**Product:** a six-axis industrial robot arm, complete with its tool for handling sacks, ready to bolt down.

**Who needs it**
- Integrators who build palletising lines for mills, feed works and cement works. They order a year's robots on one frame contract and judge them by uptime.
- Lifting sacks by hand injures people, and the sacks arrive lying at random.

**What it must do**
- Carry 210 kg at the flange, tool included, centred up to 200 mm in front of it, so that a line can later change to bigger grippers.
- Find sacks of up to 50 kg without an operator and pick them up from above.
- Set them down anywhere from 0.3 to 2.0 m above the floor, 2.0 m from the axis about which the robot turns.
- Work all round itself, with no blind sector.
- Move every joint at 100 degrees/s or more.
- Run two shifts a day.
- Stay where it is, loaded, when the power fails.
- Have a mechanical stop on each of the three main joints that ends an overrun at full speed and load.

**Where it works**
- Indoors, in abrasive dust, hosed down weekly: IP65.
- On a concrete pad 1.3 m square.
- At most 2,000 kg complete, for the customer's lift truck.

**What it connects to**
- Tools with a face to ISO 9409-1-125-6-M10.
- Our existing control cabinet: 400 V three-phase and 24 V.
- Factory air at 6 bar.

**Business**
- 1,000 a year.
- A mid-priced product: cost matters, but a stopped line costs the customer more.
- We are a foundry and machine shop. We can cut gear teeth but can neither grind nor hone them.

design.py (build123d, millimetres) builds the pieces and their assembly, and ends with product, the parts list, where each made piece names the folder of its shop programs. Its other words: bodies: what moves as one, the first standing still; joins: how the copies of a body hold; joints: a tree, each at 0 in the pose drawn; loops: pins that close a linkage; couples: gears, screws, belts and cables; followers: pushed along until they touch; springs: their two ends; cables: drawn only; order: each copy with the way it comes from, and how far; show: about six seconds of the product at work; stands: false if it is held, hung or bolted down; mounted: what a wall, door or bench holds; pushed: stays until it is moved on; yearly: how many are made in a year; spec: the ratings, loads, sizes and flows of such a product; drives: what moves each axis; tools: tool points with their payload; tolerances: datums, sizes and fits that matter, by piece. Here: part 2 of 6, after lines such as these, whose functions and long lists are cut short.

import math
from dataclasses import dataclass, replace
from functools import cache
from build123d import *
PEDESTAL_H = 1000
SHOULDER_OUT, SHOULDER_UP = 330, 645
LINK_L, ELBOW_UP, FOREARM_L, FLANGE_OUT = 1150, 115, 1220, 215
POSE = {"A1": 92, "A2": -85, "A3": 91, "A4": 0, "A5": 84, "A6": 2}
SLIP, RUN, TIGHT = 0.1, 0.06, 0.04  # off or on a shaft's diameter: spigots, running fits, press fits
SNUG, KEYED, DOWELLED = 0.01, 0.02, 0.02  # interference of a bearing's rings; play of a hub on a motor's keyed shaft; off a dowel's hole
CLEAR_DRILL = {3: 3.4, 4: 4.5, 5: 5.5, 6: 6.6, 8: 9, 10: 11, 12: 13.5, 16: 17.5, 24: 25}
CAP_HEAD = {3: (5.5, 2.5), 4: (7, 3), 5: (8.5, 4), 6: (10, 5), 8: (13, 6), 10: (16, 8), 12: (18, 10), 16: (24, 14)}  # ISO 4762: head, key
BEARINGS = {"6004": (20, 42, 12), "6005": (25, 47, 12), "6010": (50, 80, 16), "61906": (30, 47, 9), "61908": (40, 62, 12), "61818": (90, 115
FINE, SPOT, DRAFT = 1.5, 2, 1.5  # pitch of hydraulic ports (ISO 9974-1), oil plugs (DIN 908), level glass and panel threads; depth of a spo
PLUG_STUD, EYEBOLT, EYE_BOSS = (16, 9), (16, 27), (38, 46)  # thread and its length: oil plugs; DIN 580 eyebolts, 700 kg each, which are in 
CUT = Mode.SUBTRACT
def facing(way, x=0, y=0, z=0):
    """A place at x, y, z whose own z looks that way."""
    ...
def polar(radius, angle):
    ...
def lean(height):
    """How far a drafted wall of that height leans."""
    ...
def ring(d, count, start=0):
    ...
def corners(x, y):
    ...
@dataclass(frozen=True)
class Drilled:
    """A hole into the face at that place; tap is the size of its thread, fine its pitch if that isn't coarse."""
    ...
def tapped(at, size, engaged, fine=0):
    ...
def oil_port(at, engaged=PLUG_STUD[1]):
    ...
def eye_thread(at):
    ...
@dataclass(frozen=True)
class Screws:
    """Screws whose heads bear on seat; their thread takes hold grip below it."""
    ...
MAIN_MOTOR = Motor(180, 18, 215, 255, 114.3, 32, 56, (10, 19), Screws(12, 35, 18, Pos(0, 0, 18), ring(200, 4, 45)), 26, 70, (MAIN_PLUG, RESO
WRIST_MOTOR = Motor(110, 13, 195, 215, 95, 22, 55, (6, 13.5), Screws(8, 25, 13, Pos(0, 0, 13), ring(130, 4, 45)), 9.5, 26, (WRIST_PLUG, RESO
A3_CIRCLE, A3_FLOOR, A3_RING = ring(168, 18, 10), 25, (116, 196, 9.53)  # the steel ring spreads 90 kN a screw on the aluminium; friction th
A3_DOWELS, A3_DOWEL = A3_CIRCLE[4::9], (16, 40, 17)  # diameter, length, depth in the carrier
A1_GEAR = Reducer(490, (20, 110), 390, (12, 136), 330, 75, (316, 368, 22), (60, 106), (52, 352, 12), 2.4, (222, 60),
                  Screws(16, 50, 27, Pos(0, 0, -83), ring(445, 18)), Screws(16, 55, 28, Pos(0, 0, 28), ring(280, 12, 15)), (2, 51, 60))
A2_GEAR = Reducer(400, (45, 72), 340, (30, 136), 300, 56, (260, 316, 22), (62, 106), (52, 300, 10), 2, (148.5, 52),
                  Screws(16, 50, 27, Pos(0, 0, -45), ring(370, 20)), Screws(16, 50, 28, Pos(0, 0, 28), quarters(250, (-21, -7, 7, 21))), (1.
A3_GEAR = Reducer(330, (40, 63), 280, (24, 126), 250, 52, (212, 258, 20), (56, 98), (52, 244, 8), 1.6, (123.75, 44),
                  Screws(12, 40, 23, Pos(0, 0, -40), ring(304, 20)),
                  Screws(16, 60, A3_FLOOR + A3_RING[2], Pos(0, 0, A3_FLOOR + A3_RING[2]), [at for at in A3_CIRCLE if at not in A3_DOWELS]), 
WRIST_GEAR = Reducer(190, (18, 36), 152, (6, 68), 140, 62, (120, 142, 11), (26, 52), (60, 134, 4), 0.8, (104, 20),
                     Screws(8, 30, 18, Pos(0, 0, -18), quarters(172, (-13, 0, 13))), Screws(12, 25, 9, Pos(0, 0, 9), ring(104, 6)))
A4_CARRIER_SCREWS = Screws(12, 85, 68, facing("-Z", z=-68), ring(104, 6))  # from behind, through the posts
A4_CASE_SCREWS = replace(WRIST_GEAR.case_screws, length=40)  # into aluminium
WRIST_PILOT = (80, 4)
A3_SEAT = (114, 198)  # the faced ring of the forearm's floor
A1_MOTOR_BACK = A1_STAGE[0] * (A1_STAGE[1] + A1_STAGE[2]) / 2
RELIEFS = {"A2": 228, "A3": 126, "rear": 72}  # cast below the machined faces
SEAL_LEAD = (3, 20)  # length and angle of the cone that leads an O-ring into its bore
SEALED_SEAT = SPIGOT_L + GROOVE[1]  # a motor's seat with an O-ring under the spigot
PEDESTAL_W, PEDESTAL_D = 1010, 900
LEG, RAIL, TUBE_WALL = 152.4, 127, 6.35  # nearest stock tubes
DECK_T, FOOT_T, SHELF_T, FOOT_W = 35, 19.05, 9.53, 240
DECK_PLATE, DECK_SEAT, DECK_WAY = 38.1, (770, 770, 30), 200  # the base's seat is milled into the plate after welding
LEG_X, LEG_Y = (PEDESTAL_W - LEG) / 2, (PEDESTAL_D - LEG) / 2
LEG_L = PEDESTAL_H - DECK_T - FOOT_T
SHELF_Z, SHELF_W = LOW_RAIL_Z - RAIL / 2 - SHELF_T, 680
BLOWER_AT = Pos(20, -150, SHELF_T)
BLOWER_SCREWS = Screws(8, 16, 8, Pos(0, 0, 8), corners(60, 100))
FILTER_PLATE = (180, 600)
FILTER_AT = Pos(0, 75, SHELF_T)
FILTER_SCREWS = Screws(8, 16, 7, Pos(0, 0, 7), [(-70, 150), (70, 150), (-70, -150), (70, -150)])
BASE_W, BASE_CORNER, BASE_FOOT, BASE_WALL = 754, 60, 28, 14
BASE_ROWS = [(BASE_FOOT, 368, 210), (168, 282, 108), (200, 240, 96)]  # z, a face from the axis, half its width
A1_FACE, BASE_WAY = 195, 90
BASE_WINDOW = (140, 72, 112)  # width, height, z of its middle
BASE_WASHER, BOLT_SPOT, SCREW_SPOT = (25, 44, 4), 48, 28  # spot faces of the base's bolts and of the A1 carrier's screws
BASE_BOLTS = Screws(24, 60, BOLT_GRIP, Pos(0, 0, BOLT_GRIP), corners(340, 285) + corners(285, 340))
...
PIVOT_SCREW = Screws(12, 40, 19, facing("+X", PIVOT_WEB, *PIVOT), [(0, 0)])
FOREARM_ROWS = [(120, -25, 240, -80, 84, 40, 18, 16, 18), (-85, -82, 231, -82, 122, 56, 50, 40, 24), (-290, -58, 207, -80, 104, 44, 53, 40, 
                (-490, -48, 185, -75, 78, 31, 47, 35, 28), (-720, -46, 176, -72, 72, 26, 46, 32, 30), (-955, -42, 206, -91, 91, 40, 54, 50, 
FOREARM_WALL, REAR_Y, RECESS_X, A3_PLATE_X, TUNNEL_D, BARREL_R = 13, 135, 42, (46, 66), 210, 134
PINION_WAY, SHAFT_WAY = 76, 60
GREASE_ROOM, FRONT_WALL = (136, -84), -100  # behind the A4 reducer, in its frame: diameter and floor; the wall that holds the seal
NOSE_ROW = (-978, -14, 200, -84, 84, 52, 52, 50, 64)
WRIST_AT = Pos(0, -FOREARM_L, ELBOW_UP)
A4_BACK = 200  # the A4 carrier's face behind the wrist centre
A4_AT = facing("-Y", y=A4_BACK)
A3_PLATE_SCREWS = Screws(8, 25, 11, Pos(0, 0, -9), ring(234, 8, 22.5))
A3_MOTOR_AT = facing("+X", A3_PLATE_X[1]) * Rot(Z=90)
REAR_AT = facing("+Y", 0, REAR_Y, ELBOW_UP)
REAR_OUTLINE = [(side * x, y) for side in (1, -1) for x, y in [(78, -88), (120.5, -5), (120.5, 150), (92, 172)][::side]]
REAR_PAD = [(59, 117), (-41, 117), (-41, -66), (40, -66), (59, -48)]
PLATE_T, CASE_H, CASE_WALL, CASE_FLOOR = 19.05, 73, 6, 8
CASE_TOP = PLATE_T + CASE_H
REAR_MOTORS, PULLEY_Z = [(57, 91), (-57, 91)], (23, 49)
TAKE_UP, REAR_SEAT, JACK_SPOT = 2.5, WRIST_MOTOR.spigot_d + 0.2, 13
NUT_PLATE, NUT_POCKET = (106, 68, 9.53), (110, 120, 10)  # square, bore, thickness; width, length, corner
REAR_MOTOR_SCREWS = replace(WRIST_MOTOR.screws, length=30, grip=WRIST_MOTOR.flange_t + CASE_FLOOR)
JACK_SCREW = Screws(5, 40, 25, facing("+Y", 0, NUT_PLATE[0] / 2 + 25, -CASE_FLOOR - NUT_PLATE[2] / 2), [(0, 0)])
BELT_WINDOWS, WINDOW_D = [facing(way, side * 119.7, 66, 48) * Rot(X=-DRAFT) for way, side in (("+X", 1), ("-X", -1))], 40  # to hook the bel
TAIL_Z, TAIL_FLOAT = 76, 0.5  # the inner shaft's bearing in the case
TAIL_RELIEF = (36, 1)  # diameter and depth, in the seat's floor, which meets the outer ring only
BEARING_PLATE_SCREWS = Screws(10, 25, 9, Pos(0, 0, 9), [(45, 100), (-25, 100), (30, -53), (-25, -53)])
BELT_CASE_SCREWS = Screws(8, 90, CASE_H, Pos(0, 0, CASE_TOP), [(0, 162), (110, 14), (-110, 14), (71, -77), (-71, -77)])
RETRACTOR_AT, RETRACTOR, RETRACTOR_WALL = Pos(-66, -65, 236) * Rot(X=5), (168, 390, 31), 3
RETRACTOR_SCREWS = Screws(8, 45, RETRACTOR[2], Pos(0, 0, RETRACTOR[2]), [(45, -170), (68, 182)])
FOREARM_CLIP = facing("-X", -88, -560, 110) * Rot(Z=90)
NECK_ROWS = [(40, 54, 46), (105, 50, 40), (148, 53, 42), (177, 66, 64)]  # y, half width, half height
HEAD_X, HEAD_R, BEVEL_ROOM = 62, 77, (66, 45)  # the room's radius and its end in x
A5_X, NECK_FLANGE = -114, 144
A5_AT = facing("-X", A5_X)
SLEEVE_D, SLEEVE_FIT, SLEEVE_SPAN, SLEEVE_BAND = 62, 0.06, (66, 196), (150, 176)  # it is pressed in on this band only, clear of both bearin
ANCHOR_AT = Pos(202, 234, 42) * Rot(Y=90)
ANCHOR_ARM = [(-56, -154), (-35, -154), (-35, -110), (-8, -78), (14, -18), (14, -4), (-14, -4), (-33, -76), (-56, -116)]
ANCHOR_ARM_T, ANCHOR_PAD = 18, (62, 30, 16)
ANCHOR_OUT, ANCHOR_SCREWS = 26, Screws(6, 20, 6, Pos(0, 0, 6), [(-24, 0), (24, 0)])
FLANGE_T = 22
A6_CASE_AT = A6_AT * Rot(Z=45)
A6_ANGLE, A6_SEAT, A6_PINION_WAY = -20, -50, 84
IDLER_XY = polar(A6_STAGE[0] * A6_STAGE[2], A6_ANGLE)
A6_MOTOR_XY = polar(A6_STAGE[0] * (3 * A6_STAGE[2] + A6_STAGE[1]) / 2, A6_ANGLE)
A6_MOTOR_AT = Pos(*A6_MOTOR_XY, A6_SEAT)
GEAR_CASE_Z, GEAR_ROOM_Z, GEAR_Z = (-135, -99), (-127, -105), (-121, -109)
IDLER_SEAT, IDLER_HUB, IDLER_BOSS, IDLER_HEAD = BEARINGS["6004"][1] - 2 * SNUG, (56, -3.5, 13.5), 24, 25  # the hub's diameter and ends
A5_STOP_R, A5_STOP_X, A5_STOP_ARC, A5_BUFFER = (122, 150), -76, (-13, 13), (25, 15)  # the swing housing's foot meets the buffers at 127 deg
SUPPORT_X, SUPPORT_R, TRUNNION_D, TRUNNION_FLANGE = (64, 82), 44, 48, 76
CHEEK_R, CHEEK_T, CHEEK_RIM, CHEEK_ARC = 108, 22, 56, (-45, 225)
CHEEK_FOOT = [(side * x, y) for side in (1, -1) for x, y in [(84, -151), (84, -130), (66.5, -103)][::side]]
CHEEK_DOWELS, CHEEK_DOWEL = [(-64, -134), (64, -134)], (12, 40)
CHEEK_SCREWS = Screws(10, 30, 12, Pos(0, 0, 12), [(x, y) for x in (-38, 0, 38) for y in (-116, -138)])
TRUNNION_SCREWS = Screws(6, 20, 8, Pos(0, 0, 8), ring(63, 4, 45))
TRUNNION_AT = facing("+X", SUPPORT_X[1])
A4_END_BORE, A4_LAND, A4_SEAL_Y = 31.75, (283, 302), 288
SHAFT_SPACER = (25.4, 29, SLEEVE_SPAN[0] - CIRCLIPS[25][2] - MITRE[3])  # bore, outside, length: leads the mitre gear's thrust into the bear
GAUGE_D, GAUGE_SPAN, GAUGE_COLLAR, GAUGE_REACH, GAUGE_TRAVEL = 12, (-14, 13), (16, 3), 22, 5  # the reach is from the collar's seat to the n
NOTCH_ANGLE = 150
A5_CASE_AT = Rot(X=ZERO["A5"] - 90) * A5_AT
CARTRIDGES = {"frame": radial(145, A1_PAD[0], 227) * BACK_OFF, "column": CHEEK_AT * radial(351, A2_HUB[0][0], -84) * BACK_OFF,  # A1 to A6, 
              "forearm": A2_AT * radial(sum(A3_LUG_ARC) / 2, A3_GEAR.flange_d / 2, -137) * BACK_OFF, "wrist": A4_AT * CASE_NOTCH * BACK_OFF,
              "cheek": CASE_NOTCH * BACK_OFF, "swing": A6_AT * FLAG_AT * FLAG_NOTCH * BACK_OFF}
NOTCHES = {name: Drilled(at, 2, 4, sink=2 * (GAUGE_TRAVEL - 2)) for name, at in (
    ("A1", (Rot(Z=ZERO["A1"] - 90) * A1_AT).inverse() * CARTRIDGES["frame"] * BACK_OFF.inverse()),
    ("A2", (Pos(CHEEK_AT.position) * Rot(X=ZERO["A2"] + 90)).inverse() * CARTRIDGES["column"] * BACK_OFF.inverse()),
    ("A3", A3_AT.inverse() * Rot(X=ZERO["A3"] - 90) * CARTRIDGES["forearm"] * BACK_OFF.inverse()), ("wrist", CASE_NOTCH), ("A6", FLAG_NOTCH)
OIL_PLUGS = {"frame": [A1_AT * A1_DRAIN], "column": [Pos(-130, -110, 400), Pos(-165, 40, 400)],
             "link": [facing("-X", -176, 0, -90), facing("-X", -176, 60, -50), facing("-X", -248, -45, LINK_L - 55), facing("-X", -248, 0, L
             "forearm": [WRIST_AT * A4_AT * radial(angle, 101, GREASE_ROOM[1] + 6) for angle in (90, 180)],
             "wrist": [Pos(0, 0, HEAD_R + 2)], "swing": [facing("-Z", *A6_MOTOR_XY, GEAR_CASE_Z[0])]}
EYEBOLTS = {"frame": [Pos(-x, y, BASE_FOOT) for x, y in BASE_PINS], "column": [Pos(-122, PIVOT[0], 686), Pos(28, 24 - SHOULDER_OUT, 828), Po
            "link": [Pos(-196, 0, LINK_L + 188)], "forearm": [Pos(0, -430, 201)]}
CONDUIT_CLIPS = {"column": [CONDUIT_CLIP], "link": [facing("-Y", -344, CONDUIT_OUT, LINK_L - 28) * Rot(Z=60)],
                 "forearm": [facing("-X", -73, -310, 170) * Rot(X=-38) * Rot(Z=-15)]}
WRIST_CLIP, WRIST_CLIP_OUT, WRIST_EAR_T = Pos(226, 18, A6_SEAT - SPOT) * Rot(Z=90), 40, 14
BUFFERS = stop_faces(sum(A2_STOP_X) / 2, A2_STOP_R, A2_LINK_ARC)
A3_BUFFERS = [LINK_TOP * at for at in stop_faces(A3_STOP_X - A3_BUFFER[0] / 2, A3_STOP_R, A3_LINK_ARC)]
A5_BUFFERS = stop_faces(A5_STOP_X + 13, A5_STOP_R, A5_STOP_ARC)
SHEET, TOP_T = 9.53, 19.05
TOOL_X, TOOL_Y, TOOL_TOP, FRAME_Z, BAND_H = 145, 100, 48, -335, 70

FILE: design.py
CELL, LONG_L, CROSS_Y, BEAM_L = 40, 730, 105, 350  # profiles 40 x 80, slot 8
CROSS_L = 2 * (TOOL_X - CELL)
T_SLOT = [(4.1, 0), (4.1, 4.3), (10, 4.3), (10, 7), (4.8, 12.2)]  # half width, depth
TOOL_SCREWS = Screws(10, 35, TOP_T, facing("-Z", z=-TOP_T), ring(125, 6, 15))
SIDE_AT, BAND_AT = facing("+X", TOOL_X), facing("-Y", y=-TOOL_Y)
SIDE_TOP_SCREWS = Screws(8, 25, SHEET, Pos(0, 0, SHEET), [(y, -TOP_T / 2) for y in (-85, 35, 80)])
SIDE_SLOT_SCREWS = Screws(8, 20, SHEET, Pos(0, FRAME_Z + CELL, SHEET), corners(86, CELL / 2))
BAND_SCREWS = Screws(5, 20, SHEET, Pos(0, TOOL_TOP - BAND_H / 2, SHEET), corners(TOOL_X + SHEET / 2, 14))
CAMERA, CAMERA_AT = (105, 140, 505), Pos(-47, -15, SHEET)
CAMERA_SCREWS = Screws(8, 20, SHEET, facing("-Z", z=-SHEET), [(-30, 28), (30, 28), (-30, 55), (30, 55)])
TERMINAL_AT = Rot(Z=180) * SIDE_AT * CAMERA_AT * Pos(0, 0, -SHEET) * Rot(Y=180)  # inside the other side plate, on the same four holes
BRACKET, BRACKET_T = 40, 5
BRACKET_SCREWS = [Screws(8, 16, BRACKET_T, facing("+X", BRACKET_T, 25), [(0, 20), (0, -20)]), Screws(8, 16, BRACKET_T, facing("+Y", 25, BRACKET_T), [(0, 20), (0, -20)])]
BRACKETS = [Pos(x, y, FRAME_Z + CELL) * Rot(Z=turn) for (x, y), turn in zip(corners(CROSS_L / 2, CROSS_Y + CELL / 2), (90, 0, 270, 180))]
GUIDE_PLATE, GUIDE_Y, GUIDE_D, GUIDE_L, STROKE = (130, 250), 63, 20, 382, 200
# Each rod, ground to f7, runs in two plain liners 75 apart: a 50 kg sack at 1.1 g, with the head out, presses on them with 4 N/mm2.
GUIDE_ROD_D, BUSH_L, LINER_L = GUIDE_D - 0.03, 100, 25
GUIDE_PLATE_SCREWS = Screws(8, 20, SHEET, facing("-Z", z=-SHEET), corners(45, CROSS_Y))
SLOT_SCREW = Screws(8, 10, 0, facing("-Z", CELL / 2 - TOOL_X, 245) * Rot(Z=90), [(0, 0)])  # under the far long profile
CYLINDER = (64, 306, 50, 20)  # ISO 15552: square, length, bore, rod
AIR_PORTS = [facing("-X", -CYLINDER[0] / 2 - 22, 0, z) for z in (14, CYLINDER[1] - 14)]
CYLINDER_SCREWS = Screws(8, 25, SHEET, facing("-Z", z=-SHEET), corners(23.25, 23.25))
BUSH_SCREWS = Screws(5, 16, 8, Pos(0, 0, 8), corners(18, 12))
HEAD_Z, HEAD_PLATE = -615, (124, 156)
ROD_SCREWS = Screws(10, 25, SHEET, facing("-Z", z=-SHEET), [(0, -GUIDE_Y), (0, 0), (0, GUIDE_Y)])
HANGER = [(-62, 0), (-62, -97), (55, -83), (55, 0)]
HANGER_SCREWS = Screws(5, 20, SHEET, Location(), corners(42, CELL + SHEET / 2))
BEAM_AT = Pos(62, 0, -75) * Rot(Y=-7)  # the middle of the beam's end, from the head plate's top
BEAM_SCREWS = [Screws(8, 20, SHEET, facing(way, -60, side * (CELL + SHEET)), [(-40, 0), (40, 0)]) for way, side in (("-Y", -1), ("+Y", 1))]
CUP_AT, CUP, CUP_WALL, PORT = Pos(-75, 0, -CELL / 2), (260, 150, 72), 5, (50, 38, 45)  # the port's outside, bore and length
CUP_SCREWS = Screws(8, 16, CUP_WALL, facing("-Z", z=-CUP_WALL), corners(55, CELL / 2))
PORT_AT = facing("-X", -CUP[0] / 2 - PORT[2], 0, -38)
LIP_OUTSIDE, LIP_INSIDE = [(-22, 13), (-7, 2.5), (0, 2)], [(-22, 10), (-5, -6.5)]  # z, how far outside the cup's rim
VALVE_AT, VALVE_SCREWS = Pos(-245, 0, CELL / 2), Screws(8, 16, 5, Pos(0, 0, 5), [(100, 20), (-95, 20)])
HOSE_D, CLIP_OUT = 56, 50
CUP_FITTING_AT = Pos(-72, 50, 0)

# ---------------------------------------------------------------- the links' frames in the pose
BASE = Pos(0, 0, PEDESTAL_H)
COLUMN = BASE * Rot(Z=POSE["A1"] - 90)
LINK = COLUMN * Pos(0, -SHOULDER_OUT, SHOULDER_UP) * Rot(X=POSE["A2"] + 90)
FOREARM = LINK * LINK_TOP * Rot(X=POSE["A3"] - 90)
WRIST = FOREARM * WRIST_AT * Rot(Y=-POSE["A4"])
SWING = WRIST * Rot(X=POSE["A5"] - 90)
FLANGE = SWING * Rot(Z=-POSE["A6"])
TOOL = FLANGE * Pos(0, 0, -FLANGE_OUT)
GUIDE = TOOL * Pos(0, 0, FRAME_Z)
HEAD = TOOL * Pos(0, 0, HEAD_Z)
BEAM = HEAD * BEAM_AT
REAR = FOREARM * REAR_AT
LUG_FROM_PIVOT = ((COLUMN * Pos(0, *PIVOT)).inverse() * LINK * Pos(0, *LUG)).position
BALANCER = COLUMN * Pos(BALANCER_X, *PIVOT) * Rot(X=math.degrees(math.atan2(-LUG_FROM_PIVOT.Y, LUG_FROM_PIVOT.Z)))
BALANCER_ROD = BALANCER * Pos(0, 0, LUG_FROM_PIVOT.length)


# ================================================================ features
def chamfered(outline):
    """The corners (r, z) of an outline; a third number chamfers that corner."""
    points = []
    for before, (r, z, *size), after in zip(outline[-1:] + outline[:-1], outline, outline[1:] + outline[:1]):
        for other in (before, after) if size else ():
            share = size[0] / math.dist((r, z), other[:2])
            points.append((r + (other[0] - r) * share, z + (other[1] - z) * share))
        if not size:
            points.append((r, z))
    return points


class Turned(BasePartObject):
    """An outline (r, z) revolved about z, all round or through an arc."""

    def __init__(self, outline, arc=(0, 360), mode=Mode.ADD):
        section = Face(Wire.make_polygon([(*polar(r, arc[0]), z) for r, z in chamfered(outline)]))
        super().__init__(Solid.revolve(section, arc[1] - arc[0], Axis.Z), mode=mode)


class Rod(Turned):
    """A cylinder or tube between two heights, with chamfered ends if lead is given."""

    def __init__(self, d, z0, z1, bore=0, lead=0, arc=(0, 360), mode=Mode.ADD):
        edge = (lead,) if lead else ()
        super().__init__([(bore / 2, z0), (d / 2, z0, *edge), (d / 2, z1, *edge), (bore / 2, z1)], arc, mode)


class Seat(Turned):
    """A bore from its mouth to its floor, with a lead-in."""

    def __init__(self, d, mouth, floor, lead=0.5, angle=45):
        inward, flare = math.copysign(lead, floor - mouth), lead * math.tan(math.radians(angle))
        super().__init__([(0, mouth), (d / 2 + flare, mouth), (d / 2, mouth + inward), (d / 2, floor), (0, floor)], mode=CUT)


class Slab(BasePartObject):
    """A polygon with rounded corners, extruded between two heights; with draft it narrows from the first."""

    def __init__(self, outline, z0, z1, radius=0, draft=0, mode=Mode.ADD):
        section = Face(Wire.make_polygon([(x, y, z0) for x, y in outline]))
        if radius:
            section = section.fillet_2d(radius, section.vertices())
        super().__init__(Solid.extrude_taper(section, (0, 0, z1 - z0), draft) if draft else Solid.extrude(section, (0, 0, z1 - z0)), mode=mode)


class Block(Slab):
    def __init__(self, width, depth, z0, z1, radius=0, at=(0, 0), draft=0, mode=Mode.ADD):
        super().__init__([(at[0] + x, at[1] + y) for x, y in corners(width / 2, depth / 2)], z0, z1, radius, draft, mode)


def half_tooth(module, teeth, radius, backlash):
    """Half the angle that a 20 degree involute tooth takes at that radius."""
    pressure, pitch_r = math.radians(20), module * teeth / 2
    there = math.acos(min(pitch_r * math.cos(pressure) / radius, 1))
    return math.degrees((math.pi * module / 2 - backlash) / (2 * pitch_r) + math.tan(pressure) - pressure - math.tan(there) + there)


BACKLASH, SOCKET_DEPTH = 0.08, 0.8  # of the module: off each tooth; how far a socket's teeth reach in, clear of the hob's root fillet


class Teeth(BasePartObject):
    """A spur gear or spline with a tooth on +x; cut from a hub, it is the spline's socket."""

    def __init__(self, module, teeth, z0, z1, mode=Mode.ADD):
        pitch_r, backlash = module * teeth / 2, 0 if mode == CUT else BACKLASH * module
        root, tip = pitch_r - (SOCKET_DEPTH if mode == CUT else 1.25) * module, pitch_r + module
        foot = max(root, pitch_r * math.cos(math.radians(20)))
        edges = []
        for k in range(teeth):
            def spot(radius, side, step=0):
                return (*polar(radius, 360 * (k + step) / teeth + side * half_tooth(module, teeth, radius, backlash)), z0)
            for side in (-1, 1):
                edges.append(Edge.make_three_point_arc(spot(foot, side), spot(pitch_r, side), spot(tip, side)))
                if foot > root:
                    edges.append(Edge.make_line(spot(root, side), spot(foot, side)))
            edges += [Edge.make_line(spot(tip, -1), spot(tip, 1)), Edge.make_line(spot(root, 1), spot(root, -1, 1))]
        super().__init__(Solid.extrude(Face(Wire.combine(edges, 1e-4)[0]), (0, 0, z1 - z0)), mode=mode)


def spline(size, z0, z1):
    """Cuts the gaps of a spline from the part that is being built."""
    add(Rod(200, z0, z1, mode=Mode.PRIVATE) - Teeth(size.module, size.teeth, z0, z1, Mode.PRIVATE), mode=CUT)


def socket(size, z0, z1):
    Teeth(size.module, size.teeth, z0, z1, CUT)


def gauge_seat(body, wall):
    return Drilled(CARTRIDGES[body], GAUGE_D, wall + 2, reamed=True, through=True)


def spot_faces(places, d):
    with Locations(*places):
        Rod(d, 0, 2 * SPOT, mode=CUT)


def drill(holes):
    """Cuts the holes from the part that is being built, with their points and countersinks."""
    bits = []
    for hole in holes:
        wide, point = (hole.tap or hole.d) / 2, 0 if hole.through else hole.d / 2 / math.tan(math.radians(59))
        outline = [(0, 0), (hole.mouth / 2, 0), (wide, wide - hole.mouth / 2)] if hole.mouth else [(0, 0), (wide, 0)]
        if hole.tap:
            outline += [(wide, -hole.tap_depth), (hole.d / 2, -hole.tap_depth)]
        outline += [(hole.d / 2, -hole.depth), (0, -hole.depth - point)]
        bits.append(hole.at * Solid.revolve(Face(Wire.make_polygon([(r, 0, z) for r, z in outline])), 360, Axis.Z))
    add(bits, mode=CUT)


def bosses(places, d, depth, mode=Mode.ADD):
    with Locations(*places):
        Turned([(0, 0), (d / 2, 0, 1), (d / 2 + 2, -depth), (0, -depth)], mode=mode)


def faceted(plane, u0, u1, v0, v1, cut0, cut1, cut_v, radius, wall=0):
    """A box section with broad chamfers and rounded edges. Its u sides are drafted from the parting at v = 0."""
    u0, u1, v0, v1 = u0 + wall, u1 - wall, v0 + wall, v1 - wall
    cut0, cut1, cut_v, draft = cut0 - wall / 2, cut1 - wall / 2, cut_v - wall / 2, math.tan(math.radians(2))
    halves = [[(u0 + draft * abs(v), v - side * cut_v), (u0 + cut0, v), (u1 - cut1, v), (u1 - draft * abs(v), v - side * cut_v)] for v, side in ((v0, -1), (v1, 1))]
    edges = []
    for start, half, end in (((u0, 0), halves[0], (u1, 0)), ((u1, 0), halves[1][::-1], (u0, 0))):
        points = [plane.from_local_coords(point) for point in (start, *half, end)]
        here = points[0]
        for before, corner, after in zip(points, points[1:], points[2:]):
            enter, leave = (corner + (other - corner).normalized() * 0.4 * max(radius - wall, 8) for other in (before, after))
            edges += [Edge.make_line(here, enter), Edge.make_bezier(enter, corner, leave)]
            here = leave
        edges.append(Edge.make_line(here, points[-1]))
    return Wire(edges)


def case_seat(gear, stock):
    """The bore that takes a reducer's case, in the reducer's frame."""
    Seat(gear.body_d - 2 * stock, stock - gear.flange[1], -gear.case[1] - 1, *SEAL_LEAD)


def motor_seat(motor):
    Seat(motor.spigot_d, 0, -SEALED_SEAT)


# ================================================================ pedestal
def square_tube(side, length):
    with BuildPart() as part:
        Block(side, side, -length / 2, length / 2, 2 * TUBE_WALL)
        Block(side - 2 * TUBE_WALL, side - 2 * TUBE_WALL, -length / 2, length / 2, TUBE_WALL, mode=CUT)
    return part.part


def make_leg():
    return square_tube(LEG, LEG_L)


def make_long_rail():
    return square_tube(RAIL, PEDESTAL_W - 2 * LEG)


def make_short_rail():
    return square_tube(RAIL, PEDESTAL_D - 2 * LEG)


DECK_HOLES = BASE_BOLTS.tapped(DECK_T) + [Drilled(Pos(x, y), BASE_PIN[2], DECK_T + 2, reamed=True) for x, y in BASE_PINS] + EARTH_SCREW.on(EARTH_ATS[1]).tapped()
SHELF_HOLES = BLOWER_SCREWS.on(BLOWER_AT).tapped(SHELF_T)
FILTER_PLATE_HOLES = FILTER_SCREWS.on(FILTER_AT).tapped(SHELF_T)


def make_deck():
    with BuildPart() as part:
        with BuildSketch(Plane.XY.offset(-DECK_T)):
            RectangleRounded(PEDESTAL_W, PEDESTAL_D, 2 * TUBE_WALL)
            Circle(DECK_WAY / 2, mode=CUT)
        extrude(amount=DECK_PLATE)
        Block(*DECK_SEAT[:2], 0, DECK_PLATE - DECK_T, DECK_SEAT[2], mode=CUT)
        drill(DECK_HOLES)
    return part.part


def make_foot_plate():
    with BuildPart() as part:
        with BuildSketch():
            RectangleRounded(FOOT_W, FOOT_W, 15)
            with Locations((0, 0), *corners(FOOT_W / 2 - 28, FOOT_W / 2 - 28)):  # the leg's vent, and M16 floor anchors
                Circle(10, mode=CUT)
        extrude(amount=FOOT_T)
    return part.part


def make_shelf():
    with BuildPart() as part:
        Block(SHELF_W, 2 * LEG_Y, 0, SHELF_T, 10)
        drill(SHELF_HOLES)
    return part.part


def make_filter_plate():
    with BuildPart() as part:
        Block(*FILTER_PLATE, 0, SHELF_T, 10)
        drill(FILTER_PLATE_HOLES)
    return part.part


# ================================================================ castings: the outside, less the cored room, less the seats; stock is what machining takes off
def base_pyramid(rows, inset=0):
    sections = []
    for z, out, half in rows:
        out, half = out - inset, half - inset / 2
        octagon = Face(Wire.make_polygon([(x, y, z) for x, y in ((out, -half), (out, half), (half, out), (-half, out), (-out, half), (-out, -half), (-half, -out), (half, -out))]))
        sections.append(octagon.fillet_2d(24, octagon.vertices()).outer_wire())
    return Solid.make_loft(sections, ruled=True)


def base_outside(stock=0):
    top = BASE_ROWS[-1][0]
    with BuildPart() as part:
        add(base_pyramid([(z, BASE_W / 2 - lean(z), BASE_W / 2 - BASE_CORNER - lean(z)) for z in (-stock, BASE_FOOT)]))
        add(base_pyramid(BASE_ROWS))
        for z in (5, TOWER_H + stock):  # the connector's face stands upright
            with BuildSketch(Plane(((sum(TOWER_X) - lean(TOWER_H - z)) / 2, 0, z))):
                RectangleRounded(TOWER_X[1] - TOWER_X[0] + lean(TOWER_H - z), TOWER_W + 2 * lean(TOWER_H - z), 6)
        loft()
        Block(130, TOWER_W - 10, 20, top, 15, at=(TOWER_X[0], 0), draft=DRAFT)
        with Locations(STOP_AT):  # pad of the stop guide
            Block(300, 90, 20 - A1_FACE, -SPOT, 15, at=(0, -42), draft=DRAFT)
            Block(*[side + 2 * lean(A1_FACE - 20) for side in STOP_PAD], 20 - A1_FACE, stock, 10, draft=DRAFT)
        with Locations(CARTRIDGES["frame"]):
            Block(36, 76, GAUGE_SPAN[0], 0, 6, at=(0, -23))
    return part.part


def base_room(stock=0):
    deck = A1_FACE - A1_GEAR.carrier_screws.grip - SPOT
    with BuildPart() as part:
        add(base_pyramid([(-stock, 335, 190), (BASE_FOOT - 4, 335, 190), (BASE_FOOT + 4, *BASE_ROWS[0][1:]), (deck, *BASE_ROWS[1][1:])], BASE_WALL + 4))
        Rod(BASE_WAY, deck - 1, BASE_ROWS[-1][0])
        Block(TOWER_X[1] - TOWER_X[0] - 2 * BASE_WALL, TOWER_W - 48, BASE_FOOT, TOWER_H - BASE_WALL, 12, at=(sum(TOWER_X) / 2, 0))
        with Locations((0, STOP_AT.position.Y)):
            Block(250, 80, 60, deck - 1, 12, at=(0, -31))
            Block(*[side - 2 * BASE_WALL for side in STOP_PAD], 60, deck - 1, 12)
        with Locations(ENTRY_AT):
            Block(*ENTRY[:2], -77, 0, ENTRY[2])
        with Locations(COVER_AT):
            Block(*HAND_HOLE, -BASE_WALL - 1, stock, 12)
        for angle in range(45, 360, 90):
            with Locations(Rot(Z=angle) * facing("+X", z=BASE_WINDOW[2])):
                Block(*BASE_WINDOW[:2], 250, 430, 24)
    return part.part


def base_casting(stock=0):
    with BuildPart() as part:
        add(base_outside(stock))
        add(base_room(stock), mode=CUT)
        if not stock:
            Seat(A1_GEAR.carrier_d, BASE_ROWS[-1][0], A1_FACE)
    return part.part


BASE_HOLES = (BASE_BOLTS.clear() + A1_GEAR.carrier_screws.on(A1_AT).clear() + STOP_SCREWS.on(STOP_AT).tapped() + HOUSING_SCREWS.on(HOUSING_AT).tapped()
              + [Drilled(facing("-Z", x, y), BASE_PIN[0], BASE_PIN[1] + 0.5, reamed=True) for x, y in BASE_PINS] + EARTH_SCREW.on(EARTH_ATS[0]).tapped()
              + [tapped(at, 3, 6) for at in BOARD_SCREWS.places(BOARD_AT, BOARD_T + SPACER_L)] + COVER_SCREWS.on(COVER_AT).tapped()
              + [Drilled(STOP_AT * Pos(at), STOP_DOWEL[0] - DOWELLED, STOP_DOWEL[1] / 2 + 2, reamed=True) for at in STOP_DOWELS] + [tapped(at, EYEBOLT[0], BASE_FOOT) for at in EYEBOLTS["frame"]]
              + [gauge_seat("frame", 14), Drilled(OIL_PLUGS["frame"][0] * Rot(X=180), 25, 32, through=True)])


def make_base():
    with BuildPart() as part:
        add(base_casting())
        spot_faces(BASE_BOLTS.places(down=BASE_WASHER[2]), BOLT_SPOT)
        spot_faces(A1_GEAR.carrier_screws.places(A1_AT), SCREW_SPOT)
        drill(BASE_HOLES)
    return part.part


def make_tower_cover():
    with BuildPart() as part:
        Block(*COVER[:2], 0, COVER[2], 6)
        drill(COVER_SCREWS.clear())
    return part.part

def housing_hood(wall=0, below=0):
    with BuildPart() as part:
        Block(HOUSING_W - 2 * wall, HOUSING_H - 2 * wall, -below, HOUSING_DEPTHS[0], draft=DRAFT)
        split(bisect_by=Plane(HOUSING_SLOPE).offset(-wall), keep=Keep.BOTTOM)
        fillet([e for e in part.edges() if e.center().Z > 5], 14 - wall)
    return part.part


def housing_outside(stock=0):
    with BuildPart() as part:
        add(housing_hood())
        Block(TOWER_W, HOUSING_H + 2, -stock, HOUSING_SCREWS.grip - GASKET_T, 10, draft=DRAFT)
    return part.part


def housing_casting(stock=0):
    with BuildPart() as part:
        add(housing_outside(stock))
        add(housing_hood(HOUSING_WALL, stock), mode=CUT)
        with Locations(DATA_SOCKET_AT):
            Rod(38, -2 * HOUSING_WALL, -2)
        with Locations(MOTOR_SOCKET_AT):
            Block(*MOTOR_SOCKET_HOLE, -10, 0, 4, mode=CUT)
    return part.part


HOUSING_HOLES = HOUSING_SCREWS.clear() + MOTOR_SOCKET_SCREWS.on(MOTOR_SOCKET_AT).tapped(HOUSING_WALL + 2) + [tapped(DATA_SOCKET_AT, 20, 2 * HOUSING_WALL, FINE)]


def make_connector_housing():
    with BuildPart() as part:
        add(housing_casting())
        drill(HOUSING_HOLES)
    return part.part


def make_housing_gasket():
    with BuildPart() as part:
        with BuildSketch():
            RectangleRounded(*GASKET[0], 10)
            RectangleRounded(*GASKET[1], 8, mode=CUT)
            with Locations(*HOUSING_SCREWS.points):
                Circle(CLEAR_DRILL[HOUSING_SCREWS.size] / 2, mode=CUT)
        extrude(amount=-GASKET_T)
    return part.part


@cache
def hood(wall=0):
    """The column's shell: its side outline shrinks toward the crown, each point by its own fullness."""
    middle, sections = Vector(0, *HOOD_MIDDLE), []
    outline = [Vector(0, y, z) for y, z, _ in HOOD]
    inward = [Vector(1, 0, 0).cross(before - after).normalized() for before, after in zip(outline[-1:] + outline[:-1], outline[1:] + outline[:1])]
    for share in (0, 0.25, 0.5, 0.72, 0.89, 1):
        x = HOOD_X + wall + share * (HOOD_TOP - HOOD_X - 2 * wall)
        rise = (x - HOOD_X) / (HOOD_H - wall)
        points = [Vector(x, 0, 0) + middle + (point + way * wall - middle) * (1 - rise ** row[2]) ** (1 / row[2]) for point, way, row in zip(outline, inward, HOOD)]
        spans = zip(*(points[k:] + points[:k] for k in (-1, 0, 1, 2)))
        sections.append(Wire([Edge.make_bezier(b, b + (c - a) * 0.19, c - (d - b) * 0.19, c) for a, b, c, d in spans]))
    return Solid.make_loft(sections)


def motor_pads(stock, mode):
    Block(MOTOR_PAD, MOTOR_PAD, 352, A1_SEAT + stock, 12, at=(0, A1_MOTOR_BACK), mode=mode)
    Rod(TUBE_BOSS, ROOF_Z, A1_SEAT + stock, mode=mode)


def column_outside(stock=0):
    with BuildPart() as part:
        add(hood())
        split(bisect_by=Plane.XY.offset(SKIRT_Z + 20))
        Turned([(r, z - stock * (z == SKIRT_Z)) for r, z in SKIRT])
        Slab([(r, -half) for r, half in STOP_LUG] + STOP_LUG[::-1], *STOP_LUG_Z, 4)
        motor_pads(stock, Mode.ADD)
        with Locations(CHEEK_AT):
            Rod(A2_GEAR.carrier_d + 30, -4, HOOD_X + 4)
            Rod(2 * A2_STOP_R[1], A2_STOP_X[0], HOOD_X + 4, bore=2 * A2_STOP_R[0], arc=A2_COLUMN_ARC)
        with Locations(CARTRIDGES["column"]):
            Block(26, 36, 0, 10, 6, at=(0, -5), mode=CUT)
        with Locations(facing("+X", 0, *PIVOT)):
            Turned([(0, BOSS_X - stock), (38, BOSS_X - stock), (38, BOSS_X), (47, HOOD_X - 2), (44, 40), (36, 62, 4), (0, 62)])
        with Locations(A2_AT):
            Slab(SADDLE, *SADDLE_X)
            for rib in SADDLE_RIBS:
                Slab(rib, SADDLE_X[0] + 5, HOOD_X + 8)
        bosses([POST_AT], 26, 40)
        bosses([SIGHT_GLASS, CONDUIT_CLIP], 28, 22)
        for pad, size in ((SKIRT_PAD, (60, 44)), (HOOD_PAD, (60, 90))):
            with Locations(pad):
                Block(*size, -12, 0, 8, draft=DRAFT)
        bosses(OIL_PLUGS["column"], 32, 10)
        bosses(EYEBOLTS["column"], *EYE_BOSS)
    return part.part


def column_room(stock=0):
    with BuildPart() as part:
        add(hood(HOOD_WALL))
        Block(2 * WELL[0], WELL[2] - WELL[1], WELL[3], 900, 30, at=(0, (WELL[1] + WELL[2]) / 2))
        with BuildSketch(Plane.YZ.offset(70)):
            with Locations(MOUTH[:2]):
                Ellipse(*MOUTH[2:4], rotation=MOUTH[4])
        extrude(amount=HOOD_H - 70)
        with Locations(facing("+X", 0, *SIDE_WINDOW[:2])):
            Block(*SIDE_WINDOW[2:], 90, HOOD_H, 35)
        Rod(500, 250, SKIRT[-1][1], mode=CUT)  # the roof over the A1 gear
        motor_pads(stock, CUT)
        bosses(EYEBOLTS["column"][1:], *EYE_BOSS, CUT)
        with Locations(facing("+X", 0, *PIVOT)):
            Rod(86, 0, 120, mode=CUT)
        with Locations(CHEEK_AT):
            Rod(SCREW_RING, 0, A2_GEAR.carrier_screws.grip + stock, mode=CUT)
            Rod(SCREW_RING + 4, A2_GEAR.carrier_screws.grip + stock, 55)  # room for the heads of its screws
            Block(MAIN_MOTOR.square + 8, MAIN_MOTOR.square + 8, -4, 40, 16)
            Rod(RELIEFS["A2"], -4, 2)
        Rod(A1_GEAR.body_d - 20, SKIRT_Z - stock, ROOF_Z)
        with Locations((0, A1_MOTOR_BACK)):
            Rod(92, 345, ROOF_Z + 5)
    return part.part


def column_casting(stock=0):
    with BuildPart() as part:
        add(column_outside(stock))
        add(column_room(stock), mode=CUT)
        with Locations(A1_AT):
            case_seat(A1_GEAR, stock)
        Seat(BEARINGS["61818"][1] - SNUG - 2 * stock, ROOF_Z, ROOF_Z + BEARINGS["61818"][2] - stock)
        Seat(TUBE_SEAL[1] - 2 * stock, A1_SEAT + stock, ROOF_Z)
        with Locations(A1_MOTOR_AT):
            Rod(A1_PINION_WAY, ROOF_Z - A1_SEAT, stock, mode=CUT)
            if not stock:
                motor_seat(MAIN_MOTOR)
        with Locations(facing("+X", 0, *PIVOT)):
            Seat(EYE_BEARING[0] - 2 * stock, BOSS_X - stock, BOSS_X + PIVOT_DEPTH)
            Turned([(0, PIVOT_WEB), (20, PIVOT_WEB, 6), (27, 0), (23, 85), (0, 85)], mode=CUT)  # cores the boss
        if not stock:
            with Locations(CHEEK_AT):
                Seat(A2_GEAR.carrier_d, -4, 0)
    return part.part


COLUMN_HOLES = (A1_GEAR.case_screws.on(A1_AT).tapped() + A2_GEAR.carrier_screws.on(CHEEK_AT).clear() + MAIN_MOTOR.screws.on(A1_MOTOR_AT).tapped()
                + PIVOT_SCREW.clear() + [tapped(POST_AT, 10, 16), tapped(CONDUIT_CLIP, 10, 12), oil_port(SIGHT_GLASS), gauge_seat("column", 18)] + CLAMP_SCREWS.on(CLAMP_AT).tapped()
                + [eye_thread(at) for at in EYEBOLTS["column"]])
COLUMN_PORTS = [oil_port(at, 22) for at in OIL_PLUGS["column"]] + [Drilled(SIGHT_GLASS, 8, 64, through=True)]
COLUMN_FIXTURE = [Drilled(CHEEK_AT * facing("-Z", x, y, 2), 9, 28, through=True) for x, y in ring(208, 4)]  # holes to clamp it by
COLUMN_CLAMPS = [Drilled(Pos(-60, PIVOT[0] + 16, PIVOT[1] + 44), 9, 88, through=True)]  # the same, upright


def make_column():
    with BuildPart() as part:
        add(column_casting())
        drill(COLUMN_PORTS + COLUMN_FIXTURE + COLUMN_CLAMPS)
        drill(COLUMN_HOLES)
    return part.part


def link_beam(wall=0):
    return Solid.make_loft([faceted(Plane.XY.offset(z), x0, x1, -half, half, *edges, wall) for z, x0, x1, half, *edges in LINK_ROWS])


def link_outside(stock=0):
    with BuildPart() as part:
        add(link_beam())
        for z, ((radius, face), *hub) in ((0, A2_HUB), (LINK_L, A3_HUB)):
            with Locations(facing("+X", z=z)):
                Turned([(0, face + stock), (radius, face + stock), *hub, (0, hub[-1][1])])
        with BuildSketch(Plane.XZ):
            with BuildLine():
                Spline(*SCOOP)
                Polyline(SCOOP[-1], (SCOOP[0][0], SCOOP[-1][1]), SCOOP[0])
            make_face()
        extrude(amount=170, both=True, mode=CUT)
        with Locations(A2_AT):
            inner, outer = A2_STOP_R
            Turned([(190, -118), (outer, -100), (outer, A2_STOP_X[1], 5), (inner, A2_STOP_X[1]), (inner, -78), (190, -78)], A2_LINK_ARC)
            Slab([(105, -50), (LUG[0] + 42, LUG[1] - 44), (LUG[0] + 42, LUG[1] + 30), (90, 180)], LUG_X[0] + 4, LUG_X[1], 36)
        with Locations(facing("+X", 0, *LUG)):
            Rod(64, LUG_X[0] - stock, LUG_X[0] + 10)
        with Locations(LINK_TOP * A2_AT):
            inner, outer = A3_STOP_R
            Turned([(150, -205), (outer, -175), (outer, A3_STOP_X), (inner, A3_STOP_X), (inner, -154), (150, -154)], A3_LINK_ARC)
        bosses(LINK_CLIPS, 28, 22)
        bosses([HUB_BOSS], 36, 36)
        bosses(EYEBOLTS["link"], *EYE_BOSS)
    return part.part


def link_room():
    with BuildPart() as part:
        add(link_beam(LINK_WALL))
        with Locations(A2_AT):
            Rod(280, -310, -170)
            Rod(380, -176, -60, mode=CUT)  # floor of the A2 gear's oil room
            Rod(300, -160, -60)
        with Locations(LINK_TOP * A2_AT):
            Turned([(0, -240), (132, -240), (132, -288), (114, -312), (CONDUIT_HOLE / 2, -312), (CONDUIT_HOLE / 2, -350), (0, -350)])
            Turned([(0, -140), (158, -140), (158, -222), (136, -248), (0, -248)], mode=CUT)
            Rod(244, -234, -140)
        with Locations(facing("+X", z=LINK_HOLE[0])):
            Rod(LINK_HOLE[1], -200, -150)
    return part.part


def link_casting(stock=0):
    with BuildPart() as part:
        add(link_outside(stock))
        add(link_room(), mode=CUT)
        with Locations(CONDUIT_CLIPS["link"][0].position):
            Slab(CLIP_EAR, -12, 12, 4)
        with Locations(A2_AT):
            case_seat(A2_GEAR, stock)
        with Locations(LINK_TOP * A3_AT):
            case_seat(A3_GEAR, stock)
        with Locations(facing("+X", 0, *LUG)):
            Seat(EYE_BEARING[0] - 2 * stock, LUG_X[0] - stock, LUG_X[1])
    return part.part


LINK_HOLES = (A2_GEAR.case_screws.on(A2_AT).tapped() + A3_GEAR.case_screws.on(LINK_TOP * A3_AT).tapped() + [hole for at in BUFFERS for hole in BUFFER_SCREWS.on(at).tapped()]
              + [tapped(at, 10, 12) for at in LINK_CLIPS + CONDUIT_CLIPS["link"] + A3_BUFFERS] + [eye_thread(at) for at in EYEBOLTS["link"]] + [NOTCHES["A2"]])
LINK_PORTS = [oil_port(at, 18) for at in OIL_PLUGS["link"]]


def make_link_arm():
    with BuildPart() as part:
        add(link_casting())
        drill(LINK_HOLES + LINK_PORTS)
    return part.part


def forearm_beam(rows, wall=0):
    return Solid.make_loft([faceted(Plane((0, y, 0), x_dir=(0, 0, 1), z_dir=(0, 1, 0)), *row, wall) for y, *row in rows])


def motor_recess(wall=0):
    with Locations(A2_AT):
        Rod(2 * (BARREL_R + 2 + wall), RECESS_X - 1.5 * wall, 140, mode=CUT)
        Block(200 + 2 * wall, 420, RECESS_X - 1.5 * wall, 140, at=(30, 70), mode=CUT)


FOREARM_BOSSES = CONDUIT_CLIPS["forearm"] + RETRACTOR_SCREWS.places(RETRACTOR_AT, RETRACTOR_SCREWS.grip)


def forearm_outside(stock=0):
    with BuildPart() as part:
        add(forearm_beam(FOREARM_ROWS))
        add(forearm_beam([FOREARM_ROWS[-1], NOSE_ROW]))
        motor_recess()
        with Locations(A2_AT):
            Turned([(0, A3_X - 4), (BARREL_R, A3_X - 4, 2), (BARREL_R + 1.7, 0), (BARREL_R, RECESS_X - 4), (127, RECESS_X + 1), (127, A3_PLATE_X[0] + stock), (0, A3_PLATE_X[0] + stock)])
            inner, outer = A3_STOP_R
            Turned([(110, -6), (outer, -70, 6), (outer, A3_LUG_X[1]), (inner, A3_LUG_X[1]), (inner, A3_X - 2, 6), (110, A3_X - 2)], A3_LUG_ROOT)
            Rod(2 * outer, *A3_LUG_X, bore=2 * inner, arc=A3_LUG_ARC)
        with Locations(CARTRIDGES["forearm"]):
            Block(26, 46, 0, 30, 8, at=(0, -10), mode=CUT)
        with Locations(WRIST_AT * A4_AT):
            Turned([(0, stock - WRIST_GEAR.flange[1]), (98, stock - WRIST_GEAR.flange[1]), (98, -74), (84, -96), (0, -96)])
        with Locations(REAR_AT):
            Slab(REAR_PAD, -22, stock, 12)
        bosses([FOREARM_CLIP, *FOREARM_BOSSES], 26, 24)
        bosses(EYEBOLTS["forearm"], *EYE_BOSS)
        bosses(OIL_PLUGS["forearm"], 28, 22)
    return part.part


def forearm_room(stock=0):
    with BuildPart() as part:
        add(forearm_beam(FOREARM_ROWS, FOREARM_WALL))
        motor_recess(FOREARM_WALL)
        with Locations(REAR_AT):
            Block(300, 400, -35, 0, mode=CUT)  # rear wall
            Rod(SHAFT_WAY, -300, stock)
            Rod(RELIEFS["rear"], -4, stock)
        with Locations(A3_AT):
            Rod(2 * BARREL_R, -10, A3_FLOOR - 2, mode=CUT)
            Rod(TUNNEL_D - 6, A3_FLOOR - 2, A3_PLATE_X[0] - A3_X + stock)
            Rod(A3_SEAT[1], 0, A3_FLOOR + stock, bore=A3_SEAT[0], mode=CUT)
            Rod(PINION_WAY, -4, 40)
            Rod(RELIEFS["A3"], -4, 2)
        with Locations(WRIST_AT * A4_AT):
            Block(400, 400, FRONT_WALL, 0, mode=CUT)
            Rod(*GREASE_ROOM, stock - WRIST_GEAR.flange[1])
            Rod(SHAFT_WAY, FRONT_WALL, GREASE_ROOM[1])
        with Locations(*FOREARM_BOSSES[:2]):
            Rod(28, -26, 0, mode=CUT)
        bosses(EYEBOLTS["forearm"], *EYE_BOSS, CUT)
    return part.part


def forearm_casting(stock=0):
    with BuildPart() as part:
        add(forearm_outside(stock))
        add(forearm_room(stock), mode=CUT)
        with Locations(WRIST_AT * A4_AT):
            case_seat(WRIST_GEAR, stock)
        if not stock:
            with Locations(A2_AT):
                Seat(TUNNEL_D, A3_PLATE_X[0], A3_PLATE_X[0] - 8)
                Seat(A3_GEAR.carrier_d, A3_X - 4, A3_X)
            with Locations(WRIST_AT * A4_AT):
                Seat(A4_SEAL[1], GREASE_ROOM[1], A4_BACK - A4_SEAL_Y - A4_SEAL[2])
    return part.part


FOREARM_HOLES = (A3_GEAR.carrier_screws.on(A3_AT).clear() + A3_PLATE_SCREWS.on(A3_MOTOR_AT).tapped(25) + A4_CASE_SCREWS.on(WRIST_AT * A4_AT).tapped()
                 + BEARING_PLATE_SCREWS.on(REAR_AT).tapped() + RETRACTOR_SCREWS.on(RETRACTOR_AT).tapped() + [tapped(at, 10, 12) for at in (FOREARM_CLIP, *CONDUIT_CLIPS["forearm"])]
                 + [Drilled(A3_AT * facing("-Z", x, y), A3_DOWEL[0], A3_FLOOR + 2, reamed=True, through=True) for x, y in A3_DOWELS]
                 + [replace(oil_port(at), depth=36) for at in OIL_PLUGS["forearm"]] + [eye_thread(at) for at in EYEBOLTS["forearm"]] + [gauge_seat("forearm", 17)])
FOREARM_FIXTURE = [Drilled(A3_AT * facing("-Z", x, y, 2), 9, 25, through=True) for x, y in ring(98, 4)]  # holes to clamp it by


def make_forearm():
    with BuildPart() as part:
        add(forearm_casting())
        drill(FOREARM_HOLES + FOREARM_FIXTURE)
    return part.part


def make_a3_pressure_ring():
    with BuildPart() as part:
        Rod(A3_RING[1], A3_FLOOR, A3_FLOOR + A3_RING[2], bore=A3_RING[0])
        drill(A3_GEAR.carrier_screws.clear())
    return part.part


REAR_MOTOR_ATS = [Pos(x, y, CASE_TOP) for x, y in REAR_MOTORS]


def belt_case_outside(stock=0):
    return Slab(REAR_OUTLINE, PLATE_T - stock, CASE_TOP + stock, 14, DRAFT, Mode.PRIVATE)


def belt_case_casting(stock=0):
    floor = CASE_TOP - CASE_FLOOR
    with BuildPart() as part:
        add(belt_case_outside(stock))
        with BuildSketch(Plane.XY.offset(PLATE_T - stock)):
            Polygon(*REAR_OUTLINE, align=None)
            offset(amount=-CASE_WALL)
            fillet(vertices(), 14 - CASE_WALL)
        extrude(amount=floor - SPOT - PLATE_T + stock, taper=DRAFT, mode=CUT)
        with Locations(*BELT_CASE_SCREWS.points):
            Turned([(0, PLATE_T - stock), (11, PLATE_T - stock), (13, floor), (0, floor)])
        Turned([(0, TAIL_Z), (27, TAIL_Z), (29, floor), (0, floor)])
        add(belt_case_outside(stock), mode=Mode.INTERSECT)
        with Locations(*BELT_WINDOWS):
            Rod(WINDOW_D, -CASE_WALL - 2, 2, mode=CUT)
    return part.part


BELT_CASE_HOLES = BELT_CASE_SCREWS.clear() + [replace(hole, depth=CASE_WALL + 14) for at in REAR_MOTOR_ATS for hole in JACK_SCREW.on(at).clear()]
MOTOR_SLOTS = [(Location(), REAR_SEAT)] + [(Pos(x, y), CLEAR_DRILL[REAR_MOTOR_SCREWS.size]) for x, y in REAR_MOTOR_SCREWS.points]
TAIL_SEAT = (BEARINGS["6004"][1], TAIL_Z, TAIL_Z + BEARINGS["6004"][2] + TAIL_FLOAT)


def make_belt_case():
    with BuildPart() as part:
        add(belt_case_casting())
        Seat(*TAIL_SEAT)
        Rod(TAIL_RELIEF[0], TAIL_SEAT[2], TAIL_SEAT[2] + TAIL_RELIEF[1], mode=CUT)
        for motor in REAR_MOTOR_ATS:
            with BuildSketch(Plane(motor)):
                for at, width in MOTOR_SLOTS:
                    with Locations(at):
                        SlotCenterToCenter(2 * TAKE_UP, width, rotation=90)
            extrude(amount=-CASE_FLOOR - SPOT, mode=CUT)
            with Locations(motor):
                Block(*NUT_POCKET[:2], -CASE_FLOOR - SPOT - 1, -CASE_FLOOR, NUT_POCKET[2], mode=CUT)
            spot_faces(JACK_SCREW.places(motor), JACK_SPOT)
        drill(BELT_CASE_HOLES)
    return part.part


NUT_PLATE_HOLES = REAR_MOTOR_SCREWS.tapped(NUT_PLATE[2]) + JACK_SCREW.tapped((NUT_PLATE[0] - NUT_PLATE[1]) / 2)


def make_nut_plate():
    """In its motor's frame."""
    side, bore, thickness = NUT_PLATE
    with BuildPart() as part:
        Block(side, side, -CASE_FLOOR - thickness, -CASE_FLOOR, 7)
        Rod(bore, -CASE_FLOOR - thickness, -CASE_FLOOR, mode=CUT)
        drill(NUT_PLATE_HOLES)
    return part.part


def wrist_body_outside(stock=0):
    face = A5_X + WRIST_GEAR.flange[1]
    with BuildPart() as part:
        add(forearm_beam([(y, -high, high, -wide, wide, 0.58 * high, 0.58 * high, 0.58 * wide, 0.9 * high) for y, wide, high in NECK_ROWS]))
        with Locations(A2_AT):
            Turned([(0, face - stock), (95, face - stock), (95, -55, 2), (85, -50), (84, -40), (HEAD_R, -33), (HEAD_R, 42), (62, 57), (44, 58), (44, HEAD_X + stock), (0, HEAD_X + stock)])
        with Locations(facing("+Y")):
            Rod(NECK_FLANGE, NECK_ROWS[-1][0] - 4, A4_BACK + (WRIST_PILOT[1] + stock if stock else 0))
            Rod(WRIST_PILOT[0] - SLIP, A4_BACK - 1, A4_BACK + WRIST_PILOT[1], lead=0.5)
        with Locations(A2_AT):
            Rod(2 * A5_STOP_R[1], A5_STOP_X, -30, bore=2 * A5_STOP_R[0], arc=A5_STOP_ARC)
        with Locations(CARTRIDGES["wrist"] * A2_AT):  # an ear reaches over the A4 reducer's case
            Slab([(-12, 0), (-12, GAUGE_SPAN[0]), (28, GAUGE_SPAN[0]), (28, -50), (48, -50), (48, 0)], -11, 11, 3)
        with Locations(ANCHOR_AT * A2_AT):
            Slab(ANCHOR_ARM, -ANCHOR_ARM_T / 2, ANCHOR_ARM_T / 2, 3)
        with Locations(ANCHOR_AT):
            Block(*ANCHOR_PAD[:2], -ANCHOR_PAD[2], 0, 6)
        bosses(OIL_PLUGS["wrist"], 30, 10)
    return part.part


def wrist_body_casting(stock=0):
    face = A5_X + WRIST_GEAR.flange[1]
    with BuildPart() as part:
        add(wrist_body_outside(stock))
        with Locations(facing("+Y")):
            Rod(SLEEVE_D - 4, 0, A4_BACK + 10, mode=CUT)
            if not stock:
                Seat(SLEEVE_D, A4_BACK + WRIST_PILOT[1], SLEEVE_BAND[0])
        with Locations(A2_AT):
            Turned([(0, face), (BEVEL_ROOM[0], face), (*BEVEL_ROOM, 6), (0, BEVEL_ROOM[1])], mode=CUT)
            Rod(55, 0, HEAD_X + stock, mode=CUT)
            if not stock:
                Seat(BEARINGS["61908"][1] - SNUG, HEAD_X, HEAD_X - BEARINGS["61908"][2])
        with Locations(A5_AT):
            case_seat(WRIST_GEAR, stock)
    return part.part


WRIST_BODY_HOLES = (A4_CARRIER_SCREWS.on(A4_AT).tapped() + WRIST_GEAR.case_screws.on(A5_CASE_AT).tapped() + [oil_port(at, 15) for at in OIL_PLUGS["wrist"]]
                    + [tapped(at, 8, 12) for at in A5_BUFFERS] + ANCHOR_SCREWS.on(ANCHOR_AT).tapped(ANCHOR_PAD[2]) + [gauge_seat("wrist", 14)])


def make_wrist_body():
    with BuildPart() as part:
        add(wrist_body_casting())
        drill(WRIST_BODY_HOLES)
    return part.part

def swing_housing_casting(stock=0):
    face, (floor, roof) = FLANGE_T - FLANGE_OUT + WRIST_GEAR.flange[1], GEAR_CASE_Z
    to_idler, to_motor = math.hypot(*IDLER_XY), math.hypot(*A6_MOTOR_XY)
    with BuildPart() as part:
        for z, side, radius in ((floor, 76, 34), (A6_SEAT - 22, WRIST_MOTOR.square + 4, 12)):
            with BuildSketch(Plane((*A6_MOTOR_XY, z))):
                RectangleRounded(side, side, radius)
        loft()
        Block(WRIST_MOTOR.square + 4, WRIST_MOTOR.square + 4, A6_SEAT - 22, A6_SEAT + stock, 12, at=A6_MOTOR_XY)
        Turned([(0, face - stock), (97, face - stock), (97, -128), (62, roof), (0, roof)])
        with Locations(Rot(Z=A6_ANGLE)):
            Slab([(0, -60), (to_idler + 38, -64), (to_motor + 10, -24), (to_motor + 10, 24), (to_idler + 38, 64), (0, 60)], floor, roof, 12)
        with Locations(A2_AT):
            Slab(CHEEK_FOOT, A5_X - stock, -50, 4)
            Slab([(-SUPPORT_R, -120), (SUPPORT_R, -120), (SUPPORT_R, 0), (-SUPPORT_R, 0)], SUPPORT_X[0], SUPPORT_X[1] - 2)
            Rod(2 * SUPPORT_R + 2, SUPPORT_X[0], SUPPORT_X[1] - 2)
            Rod(TRUNNION_FLANGE + 2, SUPPORT_X[0], SUPPORT_X[1] + stock)
        with Locations(WRIST_CLIP):
            Slab([(11, -11), (11, 11), (-24, 46), (-44, 12), (-11, -11)], -WRIST_EAR_T, 0, 6)
        with Locations(CARTRIDGES["swing"]):
            Block(30, 24, -10, 0, 6, at=(-3, 0))
        with Locations(Rot(Z=A6_ANGLE)):
            Slab([(0, -54), (to_idler + 32, -57), (to_motor, -20), (to_motor, 20), (to_idler + 32, 57), (0, 54)], *GEAR_ROOM_Z, 8, mode=CUT)
        Rod(112, face, GEAR_ROOM_Z[1], mode=CUT)
        with Locations(IDLER_XY):
            Rod(IDLER_BOSS, GEAR_Z[1] - stock, roof + stock)
            Rod(IDLER_HEAD + 3, face - stock, floor, mode=CUT)
        with Locations(A6_MOTOR_XY):
            Turned([(0, GEAR_ROOM_Z[0]), (28, GEAR_ROOM_Z[0]), (A6_PINION_WAY / 2, A6_SEAT - 22), (A6_PINION_WAY / 2, A6_SEAT + stock), (0, A6_SEAT + stock)], mode=CUT)
        with Locations(A6_CASE_AT):
            case_seat(WRIST_GEAR, stock)
        with Locations(TRUNNION_AT):
            Seat(TRUNNION_D - 2 * stock, stock, SUPPORT_X[0] - SUPPORT_X[1])
        if not stock:
            with Locations(A6_MOTOR_AT):
                motor_seat(WRIST_MOTOR)
    return part.part


SWING_HOLES = (WRIST_GEAR.case_screws.on(A6_CASE_AT).tapped() + WRIST_MOTOR.screws.on(A6_MOTOR_AT).tapped() + CHEEK_SCREWS.on(A5_AT).tapped() + TRUNNION_SCREWS.on(TRUNNION_AT).tapped(18)
               + [Drilled(A5_AT * Pos(x, y), CHEEK_DOWEL[0] - DOWELLED, CHEEK_DOWEL[1] / 2 + 2, reamed=True) for x, y in CHEEK_DOWELS]
               + [gauge_seat("swing", 10), tapped(WRIST_CLIP, 10, WRIST_EAR_T)] + [oil_port(at, 12) for at in OIL_PLUGS["swing"]])
IDLER_HOLES = [Drilled(facing("-Z", *IDLER_XY, GEAR_CASE_Z[0]), IDLER_HEAD, 10, reamed=True, through=True),
               Drilled(facing("-Z", *IDLER_XY, GEAR_Z[1]), BEARINGS["6004"][0], 12, reamed=True, through=True)]


def make_swing_housing():
    with BuildPart() as part:
        add(swing_housing_casting())
        drill(SWING_HOLES + IDLER_HOLES)
    return part.part


def counterbores(screws, top):
    with Locations(*screws.points):
        Rod(CAP_HEAD[screws.size][0] + 2, screws.seat.position.Z, top, mode=CUT)
    drill(screws.clear())


def cheek_casting(stock=0):
    """In the A5 reducer's frame: the carrier bears on z = 0, and the rim shrouds the case's screws."""
    gauge = CARTRIDGES["cheek"].position
    with BuildPart() as part:
        Turned([(0, 0), (CHEEK_R + 1, 0), (CHEEK_R + 0.4, CHEEK_T), (0, CHEEK_T)])
        Turned([(CHEEK_R - 16, CHEEK_T), (CHEEK_R - 5, CHEEK_T - 5), (CHEEK_R + 1, CHEEK_T - 16), (CHEEK_R + 5, CHEEK_T)], (-45, 225), mode=CUT)
        Slab([*CHEEK_FOOT[:3], (CHEEK_FOOT[2][0], -40), (CHEEK_FOOT[3][0], -40), *CHEEK_FOOT[3:]], 0, CHEEK_T, 4, DRAFT)
        Turned([(CHEEK_R - 10, 0), (CHEEK_R + 1, 0), (CHEEK_R + 1 - lean(CHEEK_RIM), -CHEEK_RIM, 2), (CHEEK_R - 10 + lean(CHEEK_RIM), -CHEEK_RIM)], CHEEK_ARC)
        with Locations(Pos(gauge.X, gauge.Y) * Rot(Z=NOTCH_ANGLE)):
            for height in (gauge.Z - 12, 10):
                Block(17, 26, 0, height, 4, at=(-8.5, 0), draft=DRAFT)
        Rod(WRIST_PILOT[0] - SLIP, -WRIST_PILOT[1], 1, lead=0.5)
        if stock:
            Turned([(0, 0), (WRIST_GEAR.carrier_d / 2 + 5, 0), (WRIST_GEAR.carrier_d / 2 + 4, -WRIST_PILOT[1] - stock), (0, -WRIST_PILOT[1] - stock)])
            Slab(CHEEK_FOOT, 0, -stock, 4, DRAFT)
    return part.part


CHEEK_HOLES = [Drilled(facing("-Z", x, y), CHEEK_DOWEL[0], CHEEK_T + 2, reamed=True, through=True) for x, y in CHEEK_DOWELS] + [gauge_seat("cheek", 19)]


def make_swing_cheek():
    with BuildPart() as part:
        add(cheek_casting())
        counterbores(WRIST_GEAR.carrier_screws, CHEEK_T)
        counterbores(CHEEK_SCREWS, CHEEK_T)
        drill(CHEEK_HOLES)
    return part.part


# ================================================================ turned and milled pieces of the arm
def turned(outline, holes=()):
    with BuildPart() as part:
        Turned(outline)
        if holes:
            drill(holes)
    return part.part


def spacer_outline(bore, outside, length):
    return [(bore / 2, 0), (outside / 2, 0), (outside / 2, length), (bore / 2, length)]


def make_shaft_spacer():
    return turned(spacer_outline(*SHAFT_SPACER))


def make_cable_tube():
    return turned(CABLE_TUBE)
